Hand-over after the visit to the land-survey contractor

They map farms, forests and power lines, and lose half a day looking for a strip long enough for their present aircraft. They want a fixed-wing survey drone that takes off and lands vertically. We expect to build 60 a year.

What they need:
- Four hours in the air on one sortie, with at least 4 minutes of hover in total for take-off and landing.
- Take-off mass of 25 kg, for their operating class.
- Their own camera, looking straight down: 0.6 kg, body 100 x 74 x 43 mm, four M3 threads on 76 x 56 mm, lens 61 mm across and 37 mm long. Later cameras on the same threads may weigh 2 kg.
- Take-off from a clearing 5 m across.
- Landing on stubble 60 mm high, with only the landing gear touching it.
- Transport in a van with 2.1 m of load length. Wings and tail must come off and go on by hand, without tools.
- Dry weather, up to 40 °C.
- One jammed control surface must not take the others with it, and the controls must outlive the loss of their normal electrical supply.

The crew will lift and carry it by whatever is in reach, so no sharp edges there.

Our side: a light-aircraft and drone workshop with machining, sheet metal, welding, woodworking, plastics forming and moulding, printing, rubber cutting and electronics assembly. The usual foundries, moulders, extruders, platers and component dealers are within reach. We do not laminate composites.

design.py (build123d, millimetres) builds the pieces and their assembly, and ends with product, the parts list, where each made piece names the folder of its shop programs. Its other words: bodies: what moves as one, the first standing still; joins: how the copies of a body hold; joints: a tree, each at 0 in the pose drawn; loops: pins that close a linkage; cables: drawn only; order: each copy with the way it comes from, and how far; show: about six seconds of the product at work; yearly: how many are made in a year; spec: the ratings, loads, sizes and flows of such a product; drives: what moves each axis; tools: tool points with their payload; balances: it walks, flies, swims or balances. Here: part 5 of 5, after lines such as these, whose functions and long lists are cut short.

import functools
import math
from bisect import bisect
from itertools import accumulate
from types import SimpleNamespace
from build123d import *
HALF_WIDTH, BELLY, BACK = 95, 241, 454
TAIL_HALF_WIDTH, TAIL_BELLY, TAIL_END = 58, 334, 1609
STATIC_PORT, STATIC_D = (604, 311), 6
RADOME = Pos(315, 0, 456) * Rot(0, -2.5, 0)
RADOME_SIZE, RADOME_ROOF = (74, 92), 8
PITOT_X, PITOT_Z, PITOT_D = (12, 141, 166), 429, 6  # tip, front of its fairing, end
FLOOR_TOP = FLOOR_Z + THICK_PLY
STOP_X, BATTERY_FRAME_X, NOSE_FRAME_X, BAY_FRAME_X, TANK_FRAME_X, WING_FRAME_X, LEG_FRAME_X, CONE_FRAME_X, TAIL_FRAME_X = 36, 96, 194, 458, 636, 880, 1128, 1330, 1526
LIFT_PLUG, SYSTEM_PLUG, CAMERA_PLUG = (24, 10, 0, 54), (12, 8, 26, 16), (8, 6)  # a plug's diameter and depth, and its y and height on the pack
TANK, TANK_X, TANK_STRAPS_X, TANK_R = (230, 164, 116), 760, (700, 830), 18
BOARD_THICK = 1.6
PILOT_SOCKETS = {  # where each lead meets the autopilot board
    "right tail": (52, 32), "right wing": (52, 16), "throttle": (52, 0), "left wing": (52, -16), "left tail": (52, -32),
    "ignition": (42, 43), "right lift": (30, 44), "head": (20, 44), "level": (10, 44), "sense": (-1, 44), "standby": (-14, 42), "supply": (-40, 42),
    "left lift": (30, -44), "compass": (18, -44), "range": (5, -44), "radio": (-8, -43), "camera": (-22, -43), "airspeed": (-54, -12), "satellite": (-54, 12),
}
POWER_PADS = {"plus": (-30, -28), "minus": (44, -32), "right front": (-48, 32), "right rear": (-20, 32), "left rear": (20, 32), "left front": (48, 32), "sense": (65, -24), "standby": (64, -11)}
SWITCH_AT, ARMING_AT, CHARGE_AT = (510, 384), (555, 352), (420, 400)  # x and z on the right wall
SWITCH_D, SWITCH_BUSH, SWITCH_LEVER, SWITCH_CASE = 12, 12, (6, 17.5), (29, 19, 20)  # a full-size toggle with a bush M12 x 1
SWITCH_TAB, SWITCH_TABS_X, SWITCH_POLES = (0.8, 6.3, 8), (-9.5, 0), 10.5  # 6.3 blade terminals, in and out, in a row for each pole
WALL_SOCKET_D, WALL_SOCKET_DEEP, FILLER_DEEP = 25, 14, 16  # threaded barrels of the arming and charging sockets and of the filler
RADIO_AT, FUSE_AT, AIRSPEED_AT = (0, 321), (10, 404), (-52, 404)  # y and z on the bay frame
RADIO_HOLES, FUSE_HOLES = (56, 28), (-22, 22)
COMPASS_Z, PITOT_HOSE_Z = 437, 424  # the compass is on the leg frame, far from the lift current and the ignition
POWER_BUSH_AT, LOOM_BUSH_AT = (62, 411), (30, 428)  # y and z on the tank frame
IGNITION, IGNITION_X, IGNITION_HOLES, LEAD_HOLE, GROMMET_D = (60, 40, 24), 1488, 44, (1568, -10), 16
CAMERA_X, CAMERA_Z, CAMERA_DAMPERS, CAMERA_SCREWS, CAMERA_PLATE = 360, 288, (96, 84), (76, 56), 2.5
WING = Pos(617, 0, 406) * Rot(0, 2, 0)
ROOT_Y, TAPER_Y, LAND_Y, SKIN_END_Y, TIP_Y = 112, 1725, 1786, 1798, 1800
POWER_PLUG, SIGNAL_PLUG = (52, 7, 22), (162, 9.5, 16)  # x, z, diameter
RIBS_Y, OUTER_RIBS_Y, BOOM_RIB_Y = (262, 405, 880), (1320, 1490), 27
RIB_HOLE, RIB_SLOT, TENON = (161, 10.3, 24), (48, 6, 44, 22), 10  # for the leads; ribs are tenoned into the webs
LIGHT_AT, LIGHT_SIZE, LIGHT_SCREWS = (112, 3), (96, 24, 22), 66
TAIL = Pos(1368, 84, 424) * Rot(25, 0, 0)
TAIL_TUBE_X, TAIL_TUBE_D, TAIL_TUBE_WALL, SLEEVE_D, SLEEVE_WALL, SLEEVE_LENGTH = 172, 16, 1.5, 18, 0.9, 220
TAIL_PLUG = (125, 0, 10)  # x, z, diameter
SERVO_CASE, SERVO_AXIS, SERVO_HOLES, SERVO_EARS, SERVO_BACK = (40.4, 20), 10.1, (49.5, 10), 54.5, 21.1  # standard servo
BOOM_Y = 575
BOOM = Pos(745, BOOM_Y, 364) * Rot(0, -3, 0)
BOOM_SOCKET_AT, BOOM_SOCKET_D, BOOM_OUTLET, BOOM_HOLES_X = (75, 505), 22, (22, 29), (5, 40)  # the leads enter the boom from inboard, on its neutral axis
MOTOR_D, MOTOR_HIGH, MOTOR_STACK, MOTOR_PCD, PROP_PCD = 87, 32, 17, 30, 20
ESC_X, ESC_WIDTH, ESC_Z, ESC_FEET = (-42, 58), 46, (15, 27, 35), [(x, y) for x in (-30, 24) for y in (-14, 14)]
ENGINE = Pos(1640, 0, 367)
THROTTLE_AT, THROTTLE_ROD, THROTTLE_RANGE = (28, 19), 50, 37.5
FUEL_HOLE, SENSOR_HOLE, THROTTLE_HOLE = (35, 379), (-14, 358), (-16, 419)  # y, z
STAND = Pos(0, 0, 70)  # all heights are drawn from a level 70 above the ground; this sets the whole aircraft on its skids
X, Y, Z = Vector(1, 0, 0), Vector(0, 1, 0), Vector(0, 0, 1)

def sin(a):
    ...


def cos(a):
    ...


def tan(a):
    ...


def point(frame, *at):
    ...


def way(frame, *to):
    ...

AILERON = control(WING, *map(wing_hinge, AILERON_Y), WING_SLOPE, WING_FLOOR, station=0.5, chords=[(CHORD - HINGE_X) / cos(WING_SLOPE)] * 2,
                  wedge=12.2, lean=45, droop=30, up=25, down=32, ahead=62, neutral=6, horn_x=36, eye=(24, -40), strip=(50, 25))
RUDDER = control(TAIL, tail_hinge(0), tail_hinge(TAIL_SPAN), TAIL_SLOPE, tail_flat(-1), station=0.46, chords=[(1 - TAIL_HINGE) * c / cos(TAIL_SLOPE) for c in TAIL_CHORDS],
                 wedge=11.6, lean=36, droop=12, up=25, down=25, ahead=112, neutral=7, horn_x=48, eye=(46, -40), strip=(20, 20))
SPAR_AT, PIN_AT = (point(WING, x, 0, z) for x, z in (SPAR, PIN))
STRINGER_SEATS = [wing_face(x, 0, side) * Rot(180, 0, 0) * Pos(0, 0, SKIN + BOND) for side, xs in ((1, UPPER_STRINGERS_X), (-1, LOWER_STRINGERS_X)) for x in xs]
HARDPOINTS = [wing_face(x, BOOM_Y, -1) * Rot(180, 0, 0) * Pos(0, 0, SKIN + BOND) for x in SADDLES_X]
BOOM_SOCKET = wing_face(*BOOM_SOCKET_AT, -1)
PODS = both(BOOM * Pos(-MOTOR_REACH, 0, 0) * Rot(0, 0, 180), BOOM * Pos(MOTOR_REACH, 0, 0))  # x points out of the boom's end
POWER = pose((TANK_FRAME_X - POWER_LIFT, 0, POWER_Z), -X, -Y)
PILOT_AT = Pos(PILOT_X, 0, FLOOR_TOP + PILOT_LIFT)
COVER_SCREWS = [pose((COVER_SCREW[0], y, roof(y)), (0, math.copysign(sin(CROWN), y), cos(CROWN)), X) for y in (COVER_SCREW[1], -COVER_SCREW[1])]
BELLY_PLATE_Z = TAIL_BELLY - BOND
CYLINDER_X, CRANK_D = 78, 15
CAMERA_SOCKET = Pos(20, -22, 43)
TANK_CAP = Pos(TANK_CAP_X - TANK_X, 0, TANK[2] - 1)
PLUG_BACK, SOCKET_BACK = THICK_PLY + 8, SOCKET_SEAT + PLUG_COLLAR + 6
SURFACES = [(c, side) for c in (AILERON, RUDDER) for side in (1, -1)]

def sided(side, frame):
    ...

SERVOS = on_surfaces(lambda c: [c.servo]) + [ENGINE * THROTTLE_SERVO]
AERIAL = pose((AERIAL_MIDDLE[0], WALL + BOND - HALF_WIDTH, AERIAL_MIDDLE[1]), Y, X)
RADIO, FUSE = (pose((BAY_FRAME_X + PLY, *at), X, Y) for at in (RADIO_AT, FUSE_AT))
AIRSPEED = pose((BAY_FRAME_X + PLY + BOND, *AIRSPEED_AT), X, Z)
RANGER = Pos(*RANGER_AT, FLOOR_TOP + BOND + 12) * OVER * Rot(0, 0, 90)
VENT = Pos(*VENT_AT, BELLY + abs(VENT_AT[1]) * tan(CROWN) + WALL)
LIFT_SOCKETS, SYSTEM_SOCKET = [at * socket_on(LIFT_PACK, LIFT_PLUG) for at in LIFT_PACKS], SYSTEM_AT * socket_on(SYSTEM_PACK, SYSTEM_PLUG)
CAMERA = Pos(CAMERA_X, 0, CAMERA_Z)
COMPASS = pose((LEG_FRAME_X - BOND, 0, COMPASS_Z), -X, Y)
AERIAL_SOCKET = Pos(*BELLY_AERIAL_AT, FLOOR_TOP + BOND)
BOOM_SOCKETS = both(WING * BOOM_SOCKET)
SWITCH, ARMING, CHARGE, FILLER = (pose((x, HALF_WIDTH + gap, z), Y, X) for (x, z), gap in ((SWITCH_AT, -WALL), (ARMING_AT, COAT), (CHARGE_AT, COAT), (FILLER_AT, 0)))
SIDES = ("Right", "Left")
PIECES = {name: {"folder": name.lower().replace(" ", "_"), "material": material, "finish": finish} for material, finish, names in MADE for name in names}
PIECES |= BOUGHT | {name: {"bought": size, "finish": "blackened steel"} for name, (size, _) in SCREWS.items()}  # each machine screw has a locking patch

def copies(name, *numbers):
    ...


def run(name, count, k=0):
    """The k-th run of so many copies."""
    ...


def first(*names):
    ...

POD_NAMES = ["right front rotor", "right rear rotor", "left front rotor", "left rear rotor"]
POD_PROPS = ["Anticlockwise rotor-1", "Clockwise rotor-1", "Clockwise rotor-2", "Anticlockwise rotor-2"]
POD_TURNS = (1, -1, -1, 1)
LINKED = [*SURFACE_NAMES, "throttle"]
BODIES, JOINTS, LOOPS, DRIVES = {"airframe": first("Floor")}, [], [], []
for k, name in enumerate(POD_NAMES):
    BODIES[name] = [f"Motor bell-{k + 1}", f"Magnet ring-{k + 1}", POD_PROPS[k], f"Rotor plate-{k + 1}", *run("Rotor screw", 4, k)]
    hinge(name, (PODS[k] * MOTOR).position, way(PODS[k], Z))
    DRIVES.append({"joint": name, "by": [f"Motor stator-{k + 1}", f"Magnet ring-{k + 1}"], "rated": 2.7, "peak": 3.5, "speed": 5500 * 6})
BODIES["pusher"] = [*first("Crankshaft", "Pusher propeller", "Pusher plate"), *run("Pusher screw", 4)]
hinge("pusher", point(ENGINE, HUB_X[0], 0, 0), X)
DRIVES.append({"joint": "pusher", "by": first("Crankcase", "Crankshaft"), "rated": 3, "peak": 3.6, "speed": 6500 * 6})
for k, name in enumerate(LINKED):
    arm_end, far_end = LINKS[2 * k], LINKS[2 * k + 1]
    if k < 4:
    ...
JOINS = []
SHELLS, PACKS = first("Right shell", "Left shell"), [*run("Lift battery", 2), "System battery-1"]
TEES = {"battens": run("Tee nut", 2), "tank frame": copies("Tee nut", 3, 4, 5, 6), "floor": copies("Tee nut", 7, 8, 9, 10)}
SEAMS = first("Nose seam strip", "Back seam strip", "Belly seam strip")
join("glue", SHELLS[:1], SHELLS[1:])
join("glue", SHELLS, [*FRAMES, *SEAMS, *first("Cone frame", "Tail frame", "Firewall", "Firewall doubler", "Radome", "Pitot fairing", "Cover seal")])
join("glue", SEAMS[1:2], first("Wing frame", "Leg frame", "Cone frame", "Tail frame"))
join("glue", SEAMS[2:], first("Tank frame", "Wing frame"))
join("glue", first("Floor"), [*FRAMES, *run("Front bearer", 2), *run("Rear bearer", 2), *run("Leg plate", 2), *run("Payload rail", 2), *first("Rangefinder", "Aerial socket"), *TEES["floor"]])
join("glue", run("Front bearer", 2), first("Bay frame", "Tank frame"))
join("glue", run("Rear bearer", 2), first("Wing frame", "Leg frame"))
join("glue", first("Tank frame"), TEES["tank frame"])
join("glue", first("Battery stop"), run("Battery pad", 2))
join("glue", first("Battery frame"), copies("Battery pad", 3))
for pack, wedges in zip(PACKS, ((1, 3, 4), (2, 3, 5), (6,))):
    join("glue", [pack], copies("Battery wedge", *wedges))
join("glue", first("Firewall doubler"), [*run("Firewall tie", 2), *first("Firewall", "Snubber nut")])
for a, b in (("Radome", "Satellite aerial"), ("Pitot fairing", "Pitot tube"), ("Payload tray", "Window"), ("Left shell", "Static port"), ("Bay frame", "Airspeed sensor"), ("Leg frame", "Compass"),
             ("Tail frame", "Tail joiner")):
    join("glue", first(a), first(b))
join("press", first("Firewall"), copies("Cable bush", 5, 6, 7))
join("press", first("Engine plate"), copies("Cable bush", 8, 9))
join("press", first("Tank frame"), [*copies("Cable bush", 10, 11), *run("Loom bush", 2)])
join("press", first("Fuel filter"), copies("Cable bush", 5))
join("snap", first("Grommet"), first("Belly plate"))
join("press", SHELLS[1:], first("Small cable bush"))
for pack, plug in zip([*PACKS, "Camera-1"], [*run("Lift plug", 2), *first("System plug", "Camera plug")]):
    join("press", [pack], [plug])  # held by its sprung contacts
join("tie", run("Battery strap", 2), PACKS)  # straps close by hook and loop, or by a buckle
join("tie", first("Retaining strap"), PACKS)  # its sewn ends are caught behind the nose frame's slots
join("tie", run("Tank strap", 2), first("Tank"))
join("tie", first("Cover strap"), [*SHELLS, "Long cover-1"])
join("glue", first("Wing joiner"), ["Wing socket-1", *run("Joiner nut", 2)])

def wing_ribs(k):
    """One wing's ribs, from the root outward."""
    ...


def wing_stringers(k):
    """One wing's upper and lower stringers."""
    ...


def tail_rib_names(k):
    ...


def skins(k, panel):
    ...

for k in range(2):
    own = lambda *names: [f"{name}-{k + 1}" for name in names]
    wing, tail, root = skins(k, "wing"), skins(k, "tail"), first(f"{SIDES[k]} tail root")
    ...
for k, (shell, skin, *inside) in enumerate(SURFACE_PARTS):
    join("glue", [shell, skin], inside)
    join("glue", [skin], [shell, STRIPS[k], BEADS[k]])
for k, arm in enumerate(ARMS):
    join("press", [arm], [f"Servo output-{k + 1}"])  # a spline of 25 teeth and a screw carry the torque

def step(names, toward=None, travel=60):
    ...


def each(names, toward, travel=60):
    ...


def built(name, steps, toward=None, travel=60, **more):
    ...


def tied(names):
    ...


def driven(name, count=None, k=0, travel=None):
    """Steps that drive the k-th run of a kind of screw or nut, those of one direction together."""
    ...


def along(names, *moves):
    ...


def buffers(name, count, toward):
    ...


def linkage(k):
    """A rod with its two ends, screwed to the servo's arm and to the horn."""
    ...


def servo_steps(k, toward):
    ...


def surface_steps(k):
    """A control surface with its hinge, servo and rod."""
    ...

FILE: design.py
def wing_steps(k):
    out, up, aft, (root, *ribs), (upper, lower) = Y * (1 - 2 * k), way(WING, Z), way(WING, X), wing_ribs(k), skins(k, "wing")
    own = lambda *names: [f"{name}-{k + 1}" for name in names]
    skin = [step([lower]), step(own("Boom socket"), -way(BOOM_SOCKETS[k], Z), 30), step(own("Servo frame", "Tip plate", "Leading strip", "Aft web", "Trailing strip"), up, 50)]
    return [step(own("Spar")), step([root], -out, 20), step(own("Root arm"), out, 1560), step(own("Power plug", "Signal plug"), out, 30), *each(ribs, out, 1500), step(own("Rear web", "Aileron web"), aft, 120),
            *(step([name], -way(WING * at, Z), 30) for name, at in zip(run("Hardpoint", 2, k), HARDPOINTS)),
            *(step([name], -way(WING * seat, Z), 20) for name, seat in zip(sum(wing_stringers(k), []), [*STRINGER_SEATS, STRINGER_SEATS[-1]])),
            *built(f"{SIDES[k].lower()} wing's lower skin", skin, -up, 60), step([upper], up, 60), *driven("Tip screw", 4, k),
            step(own("Navigation light", "Light diodes"), out, 30), *driven("Light screw", 2, k), *surface_steps(k)]


def tail_steps(k):
    at = sided(1 - 2 * k, TAIL)
    out, up, (root, inner, *outer), (upper, lower) = way(at, Y) * (1 - 2 * k), way(at, Z), tail_rib_names(k), skins(k, "tail")
    sleeve = [step([f"Tail sleeve-{k + 1}"]), step([root], -out, 20), step([f"Tail plug-{k + 1}"], out, 30), step([inner], out, 20)]
    return [step([lower]), step([f"Servo frame-{k + 3}"], up, 40), *built(f"{SIDES[k].lower()} tail sleeve", sleeve, up, 50),
            step(outer, up, 40), step([f"Tail web-{k + 1}"], X, 60), step([upper], up, 50), *surface_steps(k + 2)]


def boom_steps(k):
    steps = [step([f"Boom-{k + 1}"]), step([*run("Cable bush", 2, k), f"Boom pin-{k + 1}"], Y * (2 * k - 1), 40)]
    for i in (2 * k, 2 * k + 1):
        up = way(PODS[i], Z)
        motor = [f"{part}-{i + 1}" for part in ("Motor base", "Motor stator", "Motor bell", "Magnet ring")] + run("Motor bearing", 2, i)
        steps += [step([f"Motor mount-{i + 1}"], way(PODS[i], X), 60), *driven("Mount bolt", 2, i), *driven("Mount nut", 2, i), step(motor, -up, 40), *driven("Motor screw", 4, i),
                  step([f"Speed controller-{i + 1}"], up, 40), *driven("Controller screw", 4, i)]
    return steps


def skid_steps(k):
    ends = [(f"Skid {part}-{2 * k + i + 1}", toward) for part in ("nut", "plug") for i, toward in enumerate((-X, X))]
    return [step([f"Skid-{k + 1}"]), *(step([name], toward, 130) for name, toward in ends)]


def half_steps(k):
    inward = Y * (2 * k - 1)
    steps = [step([SHELLS[k]]), step([f"{name}-{k + 1}" for name in ("Shoulder rib", "Belly batten")], inward, 130), *(step([f"{name} socket-{k + 1}", f"{name} collar-{k + 1}"], inward, 130) for name in ("Power", "Signal")),
             *built(f"{SIDES[k].lower()} batten", [step([f"Hatch batten-{k + 1}"]), step([TEES["battens"][k]], -way(COVER_SCREWS[k], Z), 20)], way(COVER_SCREWS[k], Y) * (2 * k - 1), 80)]
    if k:
        return [*steps, step(first("Radio aerial"), inward, 110), *driven("Aerial screw"), step(first("Static port"), inward, 110), step(first("Small cable bush"), Z, 20)]
    return [*steps, step(first("Main switch"), inward, 110), step(first("Switch nut", "Arming plug", "Charge socket", "Filler valve"), -inward, 40),
            step([*run("Socket nut", 2), "Filler nut-1"], inward, 110)]


BULKHEAD = [
    step(first("Tank frame")), step(TEES["tank frame"], X, 20), step([*copies("Cable bush", 10, 11), *run("Loom bush", 2), *run("Board spacer", 4)], -X, 20), step(first("Power board"), -X, 20), *driven("Power board screw"),
]
SKELETON = [  # the leads and hoses are laid in it while it is open; the tank is built in, with its cap under the long cover
    step(first("Floor")), step(TEES["floor"], -Z, 20), step(first("Rangefinder"), Z, 30), *built("tank frame", BULKHEAD, X, 500), step(first("Tank"), Z, 200), *tied(run("Tank strap", 2)),
    step(first("Wing frame"), X, 260), step(run("Rear bearer", 2), X, 20), step(first("Leg frame"), X, 20), step(first("Aerial socket"), Z, 30), step(first("Compass"), -X, 30),
    step(run("Front bearer", 2), -X, 20), step(first("Bay frame"), -X, 430), step(first("Airspeed sensor"), X, 30),
    *each(first("Nose frame", "Battery frame", "Battery stop"), -X, 170), step(run("Battery pad", 3), X, 30), step([*run("Leg plate", 2), *run("Payload rail", 2)], -Z, 50),
    step(SEAMS[:1], -X, 150), step(SEAMS[1:2], Z, 20), step(first("Cone frame"), -Z, 30),
    *built("tail frame", [step(first("Tail frame")), step(first("Tail joiner"), X, 30), step(run("Frame washer", 2), -X, 20), *driven("Joiner screw")], -Z, 30), step(SEAMS[2:], -Z, 30),
]
AVIONICS = [  # through the top hatch
    along(first("Radio"), (20, 0, 0), (0, 0, 170)), along(first("Lift fuse"), (20, 0, 0), (0, 0, 80)), step(run("Panel washer", 6), -X, 20), *driven("Panel screw"),
    *(step([f"Board buffer{part}-{k + 1}" for part in ("", " stud", " plate")], Z, 200) for k in range(4)), step(first("Autopilot board"), Z, 190), *driven("Autopilot screw"),
]
BATTERIES = [  # through the payload bay; they are charged in place
    *built("batteries", [step(PACKS[:1]), step(PACKS[1:2], -Y), step(PACKS[2:], Z), *tied(run("Battery strap", 2)),
                         *(step(copies("Battery wedge", k, k + 3), toward, 20) for k, toward in enumerate((Y, -Y, Z), 1))], path=[[0, 0, 0.5], [210, 0, 0], [0, 0, -160]]), *tied(first("Retaining strap")),
    along(first("System plug"), (50, 0, 0), (0, -26, 0), (0, 0, -150)), along(run("Lift plug", 2), (50, 0, 0), (0, 0, -120)),
]
FIREWALL = [
    step(first("Firewall")), step(first("Firewall doubler"), -X, 20), *buffers("Engine buffer", 4, X), step([*run("Firewall washer", 4), "Snubber nut-1"], -X, 20), *driven("Firewall screw"),
    step(run("Firewall tie", 2), -X, 20), step(copies("Cable bush", 5, 6, 7), X, 30), step(first("Fuel filter"), X, 50),
]
ENGINE_STEPS = [
    step(first("Engine plate")), step(copies("Cable bush", 8, 9), -X, 20), step(first("Throttle bracket"), X, 40), *driven("Bracket screw"), *servo_steps(4, Y), *driven("Throttle servo screw"), step(run("Engine standoff", 4), X, 80),
    step(first("Crankcase", "Engine cylinder", "Silencer", "Plug cap", "Carburettor", "Throttle lever", "Crankshaft"), X, 100), *driven("Engine screw"), *linkage(4),
]
PAYLOAD = [
    step(first("Payload tray")), step(first("Window"), Z, 40), *buffers("Camera buffer", 4, Z), *driven("Post screw"),
    *built("camera", [step(first("Camera")), step(first("Camera plate"), -Z, 50), *driven("Camera screw")], Z, 60), *driven("Camera plate screw"), step(first("Camera plug"), Z, 20),
]
ORDER = [
    *built("left half", half_steps(1)), *built("skeleton", SKELETON, Y, 200), step(first("Wing socket"), Y, 240),
    *built("right half", half_steps(0), Y, 150), *built("firewall", FIREWALL, X, 70), step(copies("Frame washer", 3, 4), X, 30), *driven("Tie screw"),
    step(first("Incidence pin"), Y, 290), *built("wing joiner", [step(first("Wing joiner")), step(run("Joiner nut", 2), way(WING, X), 40)], Y, 560),
    *built("radome", [step(first("Radome")), step(first("Satellite aerial"), -way(RADOME, Z), 30)], way(RADOME, Z), 40), step(first("Pitot fairing"), Z, 40), step(first("Pitot tube"), -X, 180),
    *each(first("Belly aerial base", "Belly aerial"), -Z, 50), step(run("Leg spacer", 8), -Z, 40), step(run("Leg", 2), -Z, 40), *driven("Leg screw"),
    *(s for k in range(2) for s in built(f"{SIDES[k].lower()} skid", skid_steps(k), Y * (1 - 2 * k), 40)), *driven("Skid screw"),
    *built("engine", ENGINE_STEPS, X, 60), *driven("Plate screw"), *each(first("Snubber spacer", "Snubber washer"), X, 32), *driven("Snubber screw"),
    *built("belly plate", [step(first("Belly plate")), step(first("Grommet", "Ignition unit"), Z, 40), *driven("Ignition screw")], -Z, 60), *driven("Belly screw"),
]
for k, side in enumerate((1, -1)):
    out, own = way(sided(side, TAIL), Y) * side, lambda *names: [f"{name}-{k + 1}" for name in names]
    ORDER += [*built(f"{SIDES[k].lower()} tail root", [step(first(f"{SIDES[k]} tail root")), step(own("Tail socket", "Tail collar"), -out, 50)], out, 60), step(own("Tail pin"), out, 30),
              *built(f"{SIDES[k].lower()} tail tube", [step(own("Tail tube")), step(own("Tail nut"), X, 20)], out, 120)]
ORDER += [*AVIONICS, *BATTERIES, *built("payload", PAYLOAD, -Z, 110), *driven("Tray screw"), step(first("Cover seal"), Z, 20), step(first("Long cover"), Z, 30), *driven("Cover screw"), *tied(first("Cover strap"))]
# Rigging. Batteries and payload go in before tail and wings, and come out after them: their weight keeps it on its skids.
for k, side in enumerate((1, -1)):
    ORDER += [*built(f"{SIDES[k].lower()} tail", tail_steps(k), way(sided(side, TAIL), Y) * side, 220), step([f"Tail screw-{k + 1}", f"Tail ring-{k + 1}"], -way(sided(side, TAIL), Z), 30)]
for k, side in enumerate((1, -1)):
    ORDER += [*built(f"{SIDES[k].lower()} wing", wing_steps(k), Y * side, 320), step([f"Wing screw-{k + 1}", f"Wing ring-{k + 1}"], way(WING, Z), 30)]
for k in range(2):
    down = -way(BOOM, Z)
    ORDER += [step(run("Saddle pad", 2, k), down, 30), step([f"Front saddle-{k + 1}", f"Rear saddle-{k + 1}"], down, 40), *built(f"{SIDES[k].lower()} boom", boom_steps(k), down, 80), step(run("Saddle cap", 2, k), down, 40),
              *driven("Front saddle screw", 2, k), *driven("Rear saddle screw", 2, k), step([f"Boom plug-{k + 1}"], way(BOOM_SOCKETS[k], Z), 20)]
ORDER += [
    *each(first("Pusher propeller", "Pusher plate"), X, 50), *driven("Pusher screw"),
    step(POD_PROPS, -way(BOOM, Z), 30), step(run("Rotor plate", 4), -way(BOOM, Z), 30), *driven("Rotor screw"),
]

# Cables

CABLES = []
RED, NEGATIVE, LEAD, HOSE = "red rubber", "black rubber", "#2a2a2a rubber", "#e6d98a rubber"
RISER_X, RISER_Y, LOOM_Z = 572, 9, 412
LANES = [(0, 0), *((5 * cos(60 * k), 5 * sin(60 * k)) for k in range(6))]  # places in a loom
SERVO_CORES = [(NEGATIVE, -1.6), (RED, 0), ("white rubber", 1.6)]


def cable(d, finish, *corners, side=1):
    """A cable along straight runs, with a bend of four diameters' radius at each corner where there is room."""
    corners = [Vector(p.X, side * p.Y, p.Z) + STAND.position for p in map(Vector, corners)]
    runs = [b - a for a, b in zip(corners, corners[1:])]
    needs = [0, *(4 * d * tan(a.get_angle(b) / 2) + 1 for a, b in zip(runs, runs[1:])), 0]
    room = [min(1, (r.length - 0.5) / (a + b or 1)) for r, a, b in zip(runs, needs, needs[1:])]
    reach = [0, *(need * min(a, b) for need, a, b in zip(needs[1:], room, room[1:])), 0]
    through = [["airframe", [round(v, 2) for v in p], [round(v, 4) for v in r.normalized()]]
               for r, a, b, start, end in zip(runs, corners, corners[1:], reach, reach[1:]) for p in (a + r.normalized() * start, b - r.normalized() * end)]
    CABLES.append({"d": d, "finish": finish, "through": through})


def on(frame, *places):
    return [point(frame, *p) for p in places]


def from_pilot(socket, z):
    """Up from a socket of the autopilot to the height z."""
    return on(PILOT_AT, *[(*PILOT_SOCKETS[socket], rise) for rise in (BOARD_THICK, z - PILOT_AT.position.Z)])


def riser(lane, side=1):
    """Up in front of the power board, and aft through the tank frame."""
    (dy, dz), (y, z) = LANES[lane], LOOM_BUSH_AT
    return [(x, side * (y + dy), z + dz) for x, y, z in ((RISER_X - dz, RISER_Y, 335), (RISER_X - dz, RISER_Y, z), (TANK_FRAME_X - 18, y, z), (TANK_FRAME_X + 16, y, z))]


def loom(lane, side, *places):
    """Over the wing socket, and on to places (x, z)."""
    dy, dz = LANES[lane]
    return [*riser(lane, side), *((x, side * (LOOM_BUSH_AT[0] + dy), z + dz) for x, z in ((SPAR_AT.X - 28, 440), (SPAR_AT.X + 22, 440), *places))]


def to_tail(socket, lane, side=1, shift=0):
    return [Vector(p) + Y * shift for p in (*from_pilot(socket, 304), *loom(lane, side, (WING_FRAME_X, LOOM_Z), (CONE_FRAME_X - 30, LOOM_Z)))]


def from_pad(pad, rise, shift=0):
    x, y = POWER_PADS[pad]
    return on(POWER, (x + shift, y, BOARD_THICK), (x + shift, y, rise))


TRUNK, TRUNK_Z = 9, 358
from_pack = lambda k, z, rise=58, y=0: on(LIFT_SOCKETS[k], (y, z, 2 * LIFT_PLUG[1]), (y, z, rise))
from_fuse = lambda k: on(FUSE, (FUSE_HOLES[k], -12, 11), (FUSE_HOLES[k], TRUNK_Z - FUSE_AT[1], 11))
cable(TRUNK, RED, *from_pack(0, 5, 48), (335, 14, TRUNK_Z), *from_fuse(0)[::-1])
cable(TRUNK, RED, *from_fuse(1), *on(ARMING, (-6, 0, -63), (-6, 0, -WALL_SOCKET_DEEP)))
cable(TRUNK, RED, *on(ARMING, (6, 0, -WALL_SOCKET_DEEP), (6, 0, -55)), *from_pad("plus", 30)[::-1])
cable(TRUNK, NEGATIVE, *from_pack(1, 5, 48), (335, -34, TRUNK_Z), (500, -34, TRUNK_Z), *from_pad("minus", 50)[::-1])
cable(TRUNK, RED, *from_pack(1, -5, 48), *from_pack(0, -5, 48)[::-1])

from_system = lambda y, z=0: on(SYSTEM_SOCKET, (y, z, 2 * SYSTEM_PLUG[1]), (y, z, 34))
at_switch = lambda tab, pole, reach: on(SWITCH, *[(SWITCH_TABS_X[tab], pole * SWITCH_POLES / 2, -deep) for deep in (SWITCH_CASE[2] + SWITCH_TAB[2], reach)])
to_pilot = lambda socket, shift, z: [p + X * shift for p in from_pilot(socket, z)[::-1]]
cable(3, RED, *from_system(2, -2), (440, 20, 378), *at_switch(0, 1, 73.5)[::-1])
cable(3, RED, *at_switch(1, 1, 42), *to_pilot("supply", 2.5, 330))
cable(3, NEGATIVE, *from_system(-2, -2), (440, 14, 376), (500, 14, 376), *to_pilot("supply", -2.5, 320))
cable(2.5, RED, *from_pad("standby", 40, -2), (540, -40, 388), *at_switch(0, -1, 73.5)[::-1])
cable(2.5, RED, *at_switch(1, -1, 46), *to_pilot("standby", -2, 330))
cable(2.5, NEGATIVE, *from_pad("standby", 46, 2), (570, -62, 312), (540, -10, 312), *to_pilot("standby", 2, 312))
for start, x in ((from_pack(0, 0, 36, 9), -5), (from_pack(1, 0, 36, 9), 0), (from_system(0, 3), 5)):
    cable(4, LEAD, *start, (300, start[-1].Y, CHARGE_AT[1] - x), *on(CHARGE, (x, x, -45), (x, x, -WALL_SOCKET_DEEP)))

SOCKET_Y, PLUG_Y = ROOT_Y - SOCKET_BACK, ROOT_Y + PLUG_BACK
servo_lead = lambda c, x=0: on(c.panel * c.servo, (x, 0, -42), (x, 0, -26.7))
into_wing = lambda plug, x=0, z=0: on(WING, (plug[0] + x, SOCKET_Y - 22, plug[1] + z), (plug[0] + x, SOCKET_Y, plug[1] + z))


def to_boom_socket(x, z):
    """From the wing's power plug, down into the socket in its lower skin."""
    end = on(WING * BOOM_SOCKET, (x, -z, -27 - z), (x, -z, -9))
    return [*on(WING, (POWER_PLUG[0] + x, PLUG_Y, POWER_PLUG[1] + z), (POWER_PLUG[0] + x, RIBS_Y[1] + 25, POWER_PLUG[1] + z)), end[0] - Y * 36, *end]


def into_boom(k, y, z, x, across):
    """From the boom's plug, through its k-th hole."""
    start = point(WING * BOOM_SOCKET, BOOM_OUTLET[0], y, BOOM_OUTLET[1] - z)
    return [start, *on(BOOM, (BOOM_HOLES_X[k] + x, start.Y - BOOM_Y, z), (BOOM_HOLES_X[k] + x, across, z))]


for side in (1, -1):
    for k, (branch, heading) in enumerate((("right front", -1), ("right rear", 1))):
        for pole, finish in ((1, RED), (-1, NEGATIVE)):
            x, z = 2.4 * heading, 2.4 * pole
            (start, corner), end = from_pad(branch, 36 + z, 3.6 * pole), into_wing(POWER_PLUG, x, z)[1]
            cable(4, finish, start, corner, (corner.X, POWER_BUSH_AT[0] - x, POWER_BUSH_AT[1] + z), (end.X, POWER_BUSH_AT[0] - x, POWER_BUSH_AT[1] + z), end, side=side)
            cable(4, finish, *to_boom_socket(x, z), side=side)
            cable(4, finish, *into_boom(k, x, 2.1 * pole, 0, 5), *on(BOOM, (BOOM_HOLES_X[k] + 40 * heading, 4 * pole, -4.5)), *on(PODS[k], (-34, 4 * pole * heading, -3), (-34, 4 * pole * heading, ESC_Z[0])), side=side)
        cable(2.5, LEAD, *into_boom(k, 6 * heading, 0, -3.6 * heading, 7.5 * heading), *on(BOOM, (BOOM_HOLES_X[k] + 40 * heading, 7.5 * heading, 4)), *on(PODS[k], (-41, 7.5, 1), (-41, 7.5, ESC_Z[0])), side=side)
        for y in (-3.1, 0, 3.1):  # the three phases
            cable(3, NEGATIVE, *on(PODS[k], (ESC_X[1], y, 20), (84, y, 14), (84, y, -10), (66, y, -17), (MOTOR_D / 2 - 1.6, y, -17)), side=side)
    cable(2.5, LEAD, *from_pilot("right lift", 304), *riser(6), (point(WING, POWER_PLUG[0] + 7, 0, 0).X, 44, 420), *into_wing(POWER_PLUG, 7), side=side)
    cable(2.5, LEAD, *to_boom_socket(7, 0), side=side)
    cable(4, LEAD, *from_pilot("right wing", 304), *loom(1, 1), (point(WING, SIGNAL_PLUG[0], 0, 0).X, 50, 428), *into_wing(SIGNAL_PLUG), side=side)
    cable(3, LEAD, *to_tail("right tail", 2), *on(TAIL, (20, -58, 0), (TAIL_PLUG[0], -58, 0), (TAIL_PLUG[0], -SOCKET_BACK, 0)), side=side)
    for finish, x in SERVO_CORES:
        cable(1.5, finish, *on(WING, (SIGNAL_PLUG[0] + 3 + x, PLUG_Y, SIGNAL_PLUG[1]), (RIB_HOLE[0] + 4 + x, OUTER_RIBS_Y[0] + 8, 8)), *servo_lead(AILERON, -x), side=side)
        cable(1.5, finish, *on(TAIL, (TAIL_PLUG[0] - x, PLUG_BACK, 0), (TAIL_PLUG[0] - x, SLEEVE_LENGTH + 15, 0)), *servo_lead(RUDDER, x), side=side)
        cable(1.5, finish, *on(WING, (SIGNAL_PLUG[0] - 3 + x, PLUG_Y, SIGNAL_PLUG[1] + 2), (RIB_HOLE[0] - 3 + x, 240, 18), (RIB_HOLE[0] - 3 + x, 1680, 18), (LIGHT_AT[0] + x, 1750, LIGHT_AT[1]),
                               (LIGHT_AT[0] + x, TIP_Y, LIGHT_AT[1])), side=side)

IGNITION_ENDS, IGNITION_Z, GAP_X = (IGNITION_X - IGNITION[0] / 2, IGNITION_X + IGNITION[0] / 2), BELLY_PLATE_Z + 19, TAIL_END + 16
CAP_END = point(ENGINE, CYLINDER_X - 34, 0, -121)
for finish, shift in SERVO_CORES:
    y, z = THROTTLE_HOLE[0] + shift, THROTTLE_HOLE[1]
    cable(1.5, finish, *to_tail("throttle", 0, -1, shift), (1440, y, 428), (1560, y, 428), (1590, y, z), (point(SERVOS[4], SERVO_AXIS, 0, 0).X, y, z))
cable(3, LEAD, *to_tail("ignition", 4), (1420, 0, 350), (IGNITION_ENDS[0], 0, 350))
cable(5, NEGATIVE, (IGNITION_ENDS[1], -10, IGNITION_Z), (*LEAD_HOLE, IGNITION_Z), (*LEAD_HOLE, 322), (1604, -6, 288), (1610, 0, CAP_END.Z), CAP_END)  # to the spark plug
cable(2.5, LEAD, (IGNITION_ENDS[1], 8, IGNITION_Z), (1566, 8, IGNITION_Z), (1592, SENSOR_HOLE[0] + 2, SENSOR_HOLE[1]), (GAP_X, SENSOR_HOLE[0] + 2, SENSOR_HOLE[1]), (GAP_X, -12, 318), (1660, -12, 318),
      *on(ENGINE, (40, -12, -31), (CYLINDER_X - 22, -12, -31)))  # crank sensor
cable(2.5, LEAD, *to_tail("head", 5), (1430, -26, 362), (1566, -26, 358), (1592, SENSOR_HOLE[0] - 2, SENSOR_HOLE[1]), (GAP_X, SENSOR_HOLE[0] - 2, SENSOR_HOLE[1]), (GAP_X, -16, 290),
      *on(ENGINE, (10, -16, -96), (CYLINDER_X - 30, -16, -96)))  # head temperature
cable(3, LEAD, *from_pilot("radio", RADIO_AT[1]), *on(RADIO, (-20, 0, 38), (-20, 0, 16)))
cable(3, LEAD, *on(RADIO, (-12, 8, 16), (-12, 8, 32)), *loom(4, -1, (WING_FRAME_X, LOOM_Z), (980, LOOM_Z)), *on(AERIAL, (-20, 0, 48), (-20, 0, 7)))  # coaxial
cable(3, LEAD, *on(RADIO, (-6, -8, 16), (-6, -8, 32)), *loom(5, -1, (WING_FRAME_X, LOOM_Z), (1040, LOOM_Z)), *on(AERIAL_SOCKET, (0, 0, 60), (0, 0, 14)))  # coaxial
cable(2.5, LEAD, *from_pilot("compass", 304), *loom(3, -1, (WING_FRAME_X, LOOM_Z), (1060, LOOM_Z)), *on(COMPASS, (0, 0, 26), (0, 0, 8)))
cable(3, LEAD, *from_pilot("range", 298), *on(RANGER, (0, 0, -14), (0, 0, 0)))
cable(3, LEAD, *from_pilot("camera", 384), (300, -48, 384), (300, -22, 372), *on(CAMERA * CAMERA_SOCKET, (0, 0, 41), (0, 0, 2 * CAMERA_PLUG[1])))  # its loop lets the tray down far enough to pull the plug
CAP = Pos(TANK_X, 0, FLOOR_TOP) * TANK_CAP
cable(2.5, LEAD, *from_pilot("level", 304), *loom(3, 1), *on(CAP, (0, 0, 50), (0, 0, 20)))
cable(2.5, LEAD, *from_pilot("sense", 294), (575, -50, 300), *from_pad("sense", 24)[::-1])
cable(2.5, LEAD, *from_pilot("airspeed", 340), *on(AIRSPEED, (-30, 0, 34), (0, 0, 34), (0, 0, 12)))
cable(2.5, LEAD, *from_pilot("satellite", 428), (440, 12, 428), *on(RADOME, (55, 12, -RADOME_ROOF - 8), (23, 12, -RADOME_ROOF - 8)))

cable(5, HOSE, *on(CAP, (0, 26, 12), (0, 48, 12), (35, 48, 5), (120, 48, 5)), (1340, 40, 358), (1440, 27, 355), (1545, 27, 355), (1578, *FUEL_HOLE), (TAIL_END - 19, *FUEL_HOLE))
cable(5, HOSE, (TAIL_END + 19, *FUEL_HOLE), (1654, *FUEL_HOLE), *on(ENGINE, (48, 40, -16), (48, 11, -16)))
cable(5, HOSE, *on(CAP, (0, -26, 12), (0, -48, 12), (35, -48, 5), (110, -48, 5)), *on(VENT, (0, 0, 148), (0, 0, -3)))
cable(5, HOSE, point(CAP, 26, 0, 12), *on(FILLER, (0, 0, -HALF_WIDTH), (0, 0, -24)))
to_sensor = lambda y: on(AIRSPEED, (-42, y, 8), (-16, y, 8))
cable(4, HOSE, (PITOT_X[2] + 6, 0, PITOT_Z), (176, 0, PITOT_Z), (190, 0, PITOT_HOSE_Z), (208, 0, PITOT_HOSE_Z), (260, -64, 404), (430, -64, 362), *to_sensor(0))  # beside the batteries' way out
cable(4, HOSE, (STATIC_PORT[0], 9 - HALF_WIDTH, STATIC_PORT[1]), (STATIC_PORT[0], -68, STATIC_PORT[1]), (520, -62, 358), *to_sensor(-8))


def spun(rotors, pusher):
    return {"pusher": -360 * pusher} | {name: 360 * rotors * turn for name, turn in zip(POD_NAMES, POD_TURNS)}


def steered(right_aileron, left_aileron, right_tail, left_tail, throttle):
    """Servo angles for shares of each one's travel."""
    shares, sweeps = (right_aileron, left_aileron, right_tail, left_tail, throttle), [c.servo_range for c, _ in SURFACES] + [[-THROTTLE_RANGE, THROTTLE_RANGE]]
    return {f"{name} servo": round(low + share * (high - low), 1) for name, share, (low, high) in zip(LINKED, shares, sweeps)}


product = {
    "name": "Hybrid VTOL survey drone",
    "yearly": 60,
    "pieces": PIECES,
    "bodies": BODIES,
    "joins": JOINS,
    "joints": JOINTS,
    "loops": LOOPS,
    "drives": DRIVES,
    "tools": [{"on": "Camera plate-1", "at": [CAMERA_X, 0, CAMERA_Z + STAND.position.Z], "payload_kg": 2}],
    "balances": True,  # it flies; with a full tank or an empty one it balances at x = 762, 42% of the chord and 17 behind the middle of the four rotors
    # Lift rail, 44.4 V, 110 A in the hover, 220 A for seconds: the two lift batteries in series, by their plugs and 16 mm2 wire, through the 150 A fuse and the arming plug, which cuts all four lift motors,
    #   to the power board and its shunt. From there each speed controller (60 A) has its own 50 A fuse and pair of 12 AWG wires, by the wing's and the boom's plug, and three phases to its motor (43 A, 60 A for seconds).
    # System rail, 21.6 V, 1.8 A in the cruise, 8 A at most: the system battery (194 Wh, 4.5 hours), through the main switch, which stops the engine and the servos, to the autopilot board, which measures volts and amps.
    #   Should it fail, a 17.7 V, 5 A converter on the power board feeds the rail from the lift batteries, through the switch's second pole. Radio and camera have a fuse each on this rail.
    # Five servo rails, 7.4 V, 5 A each, one converter to a servo (4 A stalled), so that a jammed one takes no other with it. A wing's rail also has its light; the throttle's has the ignition unit, behind a transistor that the autopilot can open.
    # Sensor rails, 5 V from a fuse and converter of their own, and 3.3 V: controller, satellite receiver, compass, airspeed sensor, rangefinder, tank level, head temperature and the power board's current and voltage, each by a lead of its own.
    # A wing's power plug carries the pulses for its two speed controllers, its signal plug the servo rail and the pulses for aileron and light. The ignition unit has the crank sensor's lead and the spark plug's.
    # Three leads take the batteries' cells and thermistors to the charging socket. The radio has a coaxial lead to each aerial. Leads end in crimped contacts, which click into their plugs once they are threaded; in the tank frame's bushes they are sealed.
    # The last six are hoses: tank to filter, filter to carburettor, the tank's vent, filler to tank, and pitot and static pressure to the airspeed sensor. Their wire clips are not drawn
    "cables": CABLES,
    "order": ORDER,
    "show": [
        {"move": steered(0.5, 0.5, 0.5, 0.5, 0.2), "seconds": 0.8},
        {"light": True, "seconds": 0.3},
        {"move": spun(3, 1), "seconds": 1.5, "steady": True},
        {"move": spun(5, 4) | steered(0.5, 0.5, 0.05, 0.05, 0.95), "seconds": 1.2, "steady": True},
        {"move": spun(5, 7) | steered(0.05, 0.95, 0.05, 0.95, 0.7), "seconds": 1.1, "steady": True},
        {"move": spun(5, 10) | steered(0.95, 0.05, 0.95, 0.05, 0.7), "seconds": 1.1, "steady": True},
    ],
    "spec": {
        "grams": 22000,
        "size": [None, 2 * TIP_Y, None],
        "volts": 44.4,
        "hot": {"Silencer-1": 300, "Engine cylinder-1": 160},
        "loads": [*({"on": f"Motor base-{k + 1}", "newtons": 105, "way": list(way(pod, Z))} for k, pod in enumerate(PODS)), {"on": "Crankcase-1", "newtons": 100, "way": list(-X)}],  # full thrust
    },
}
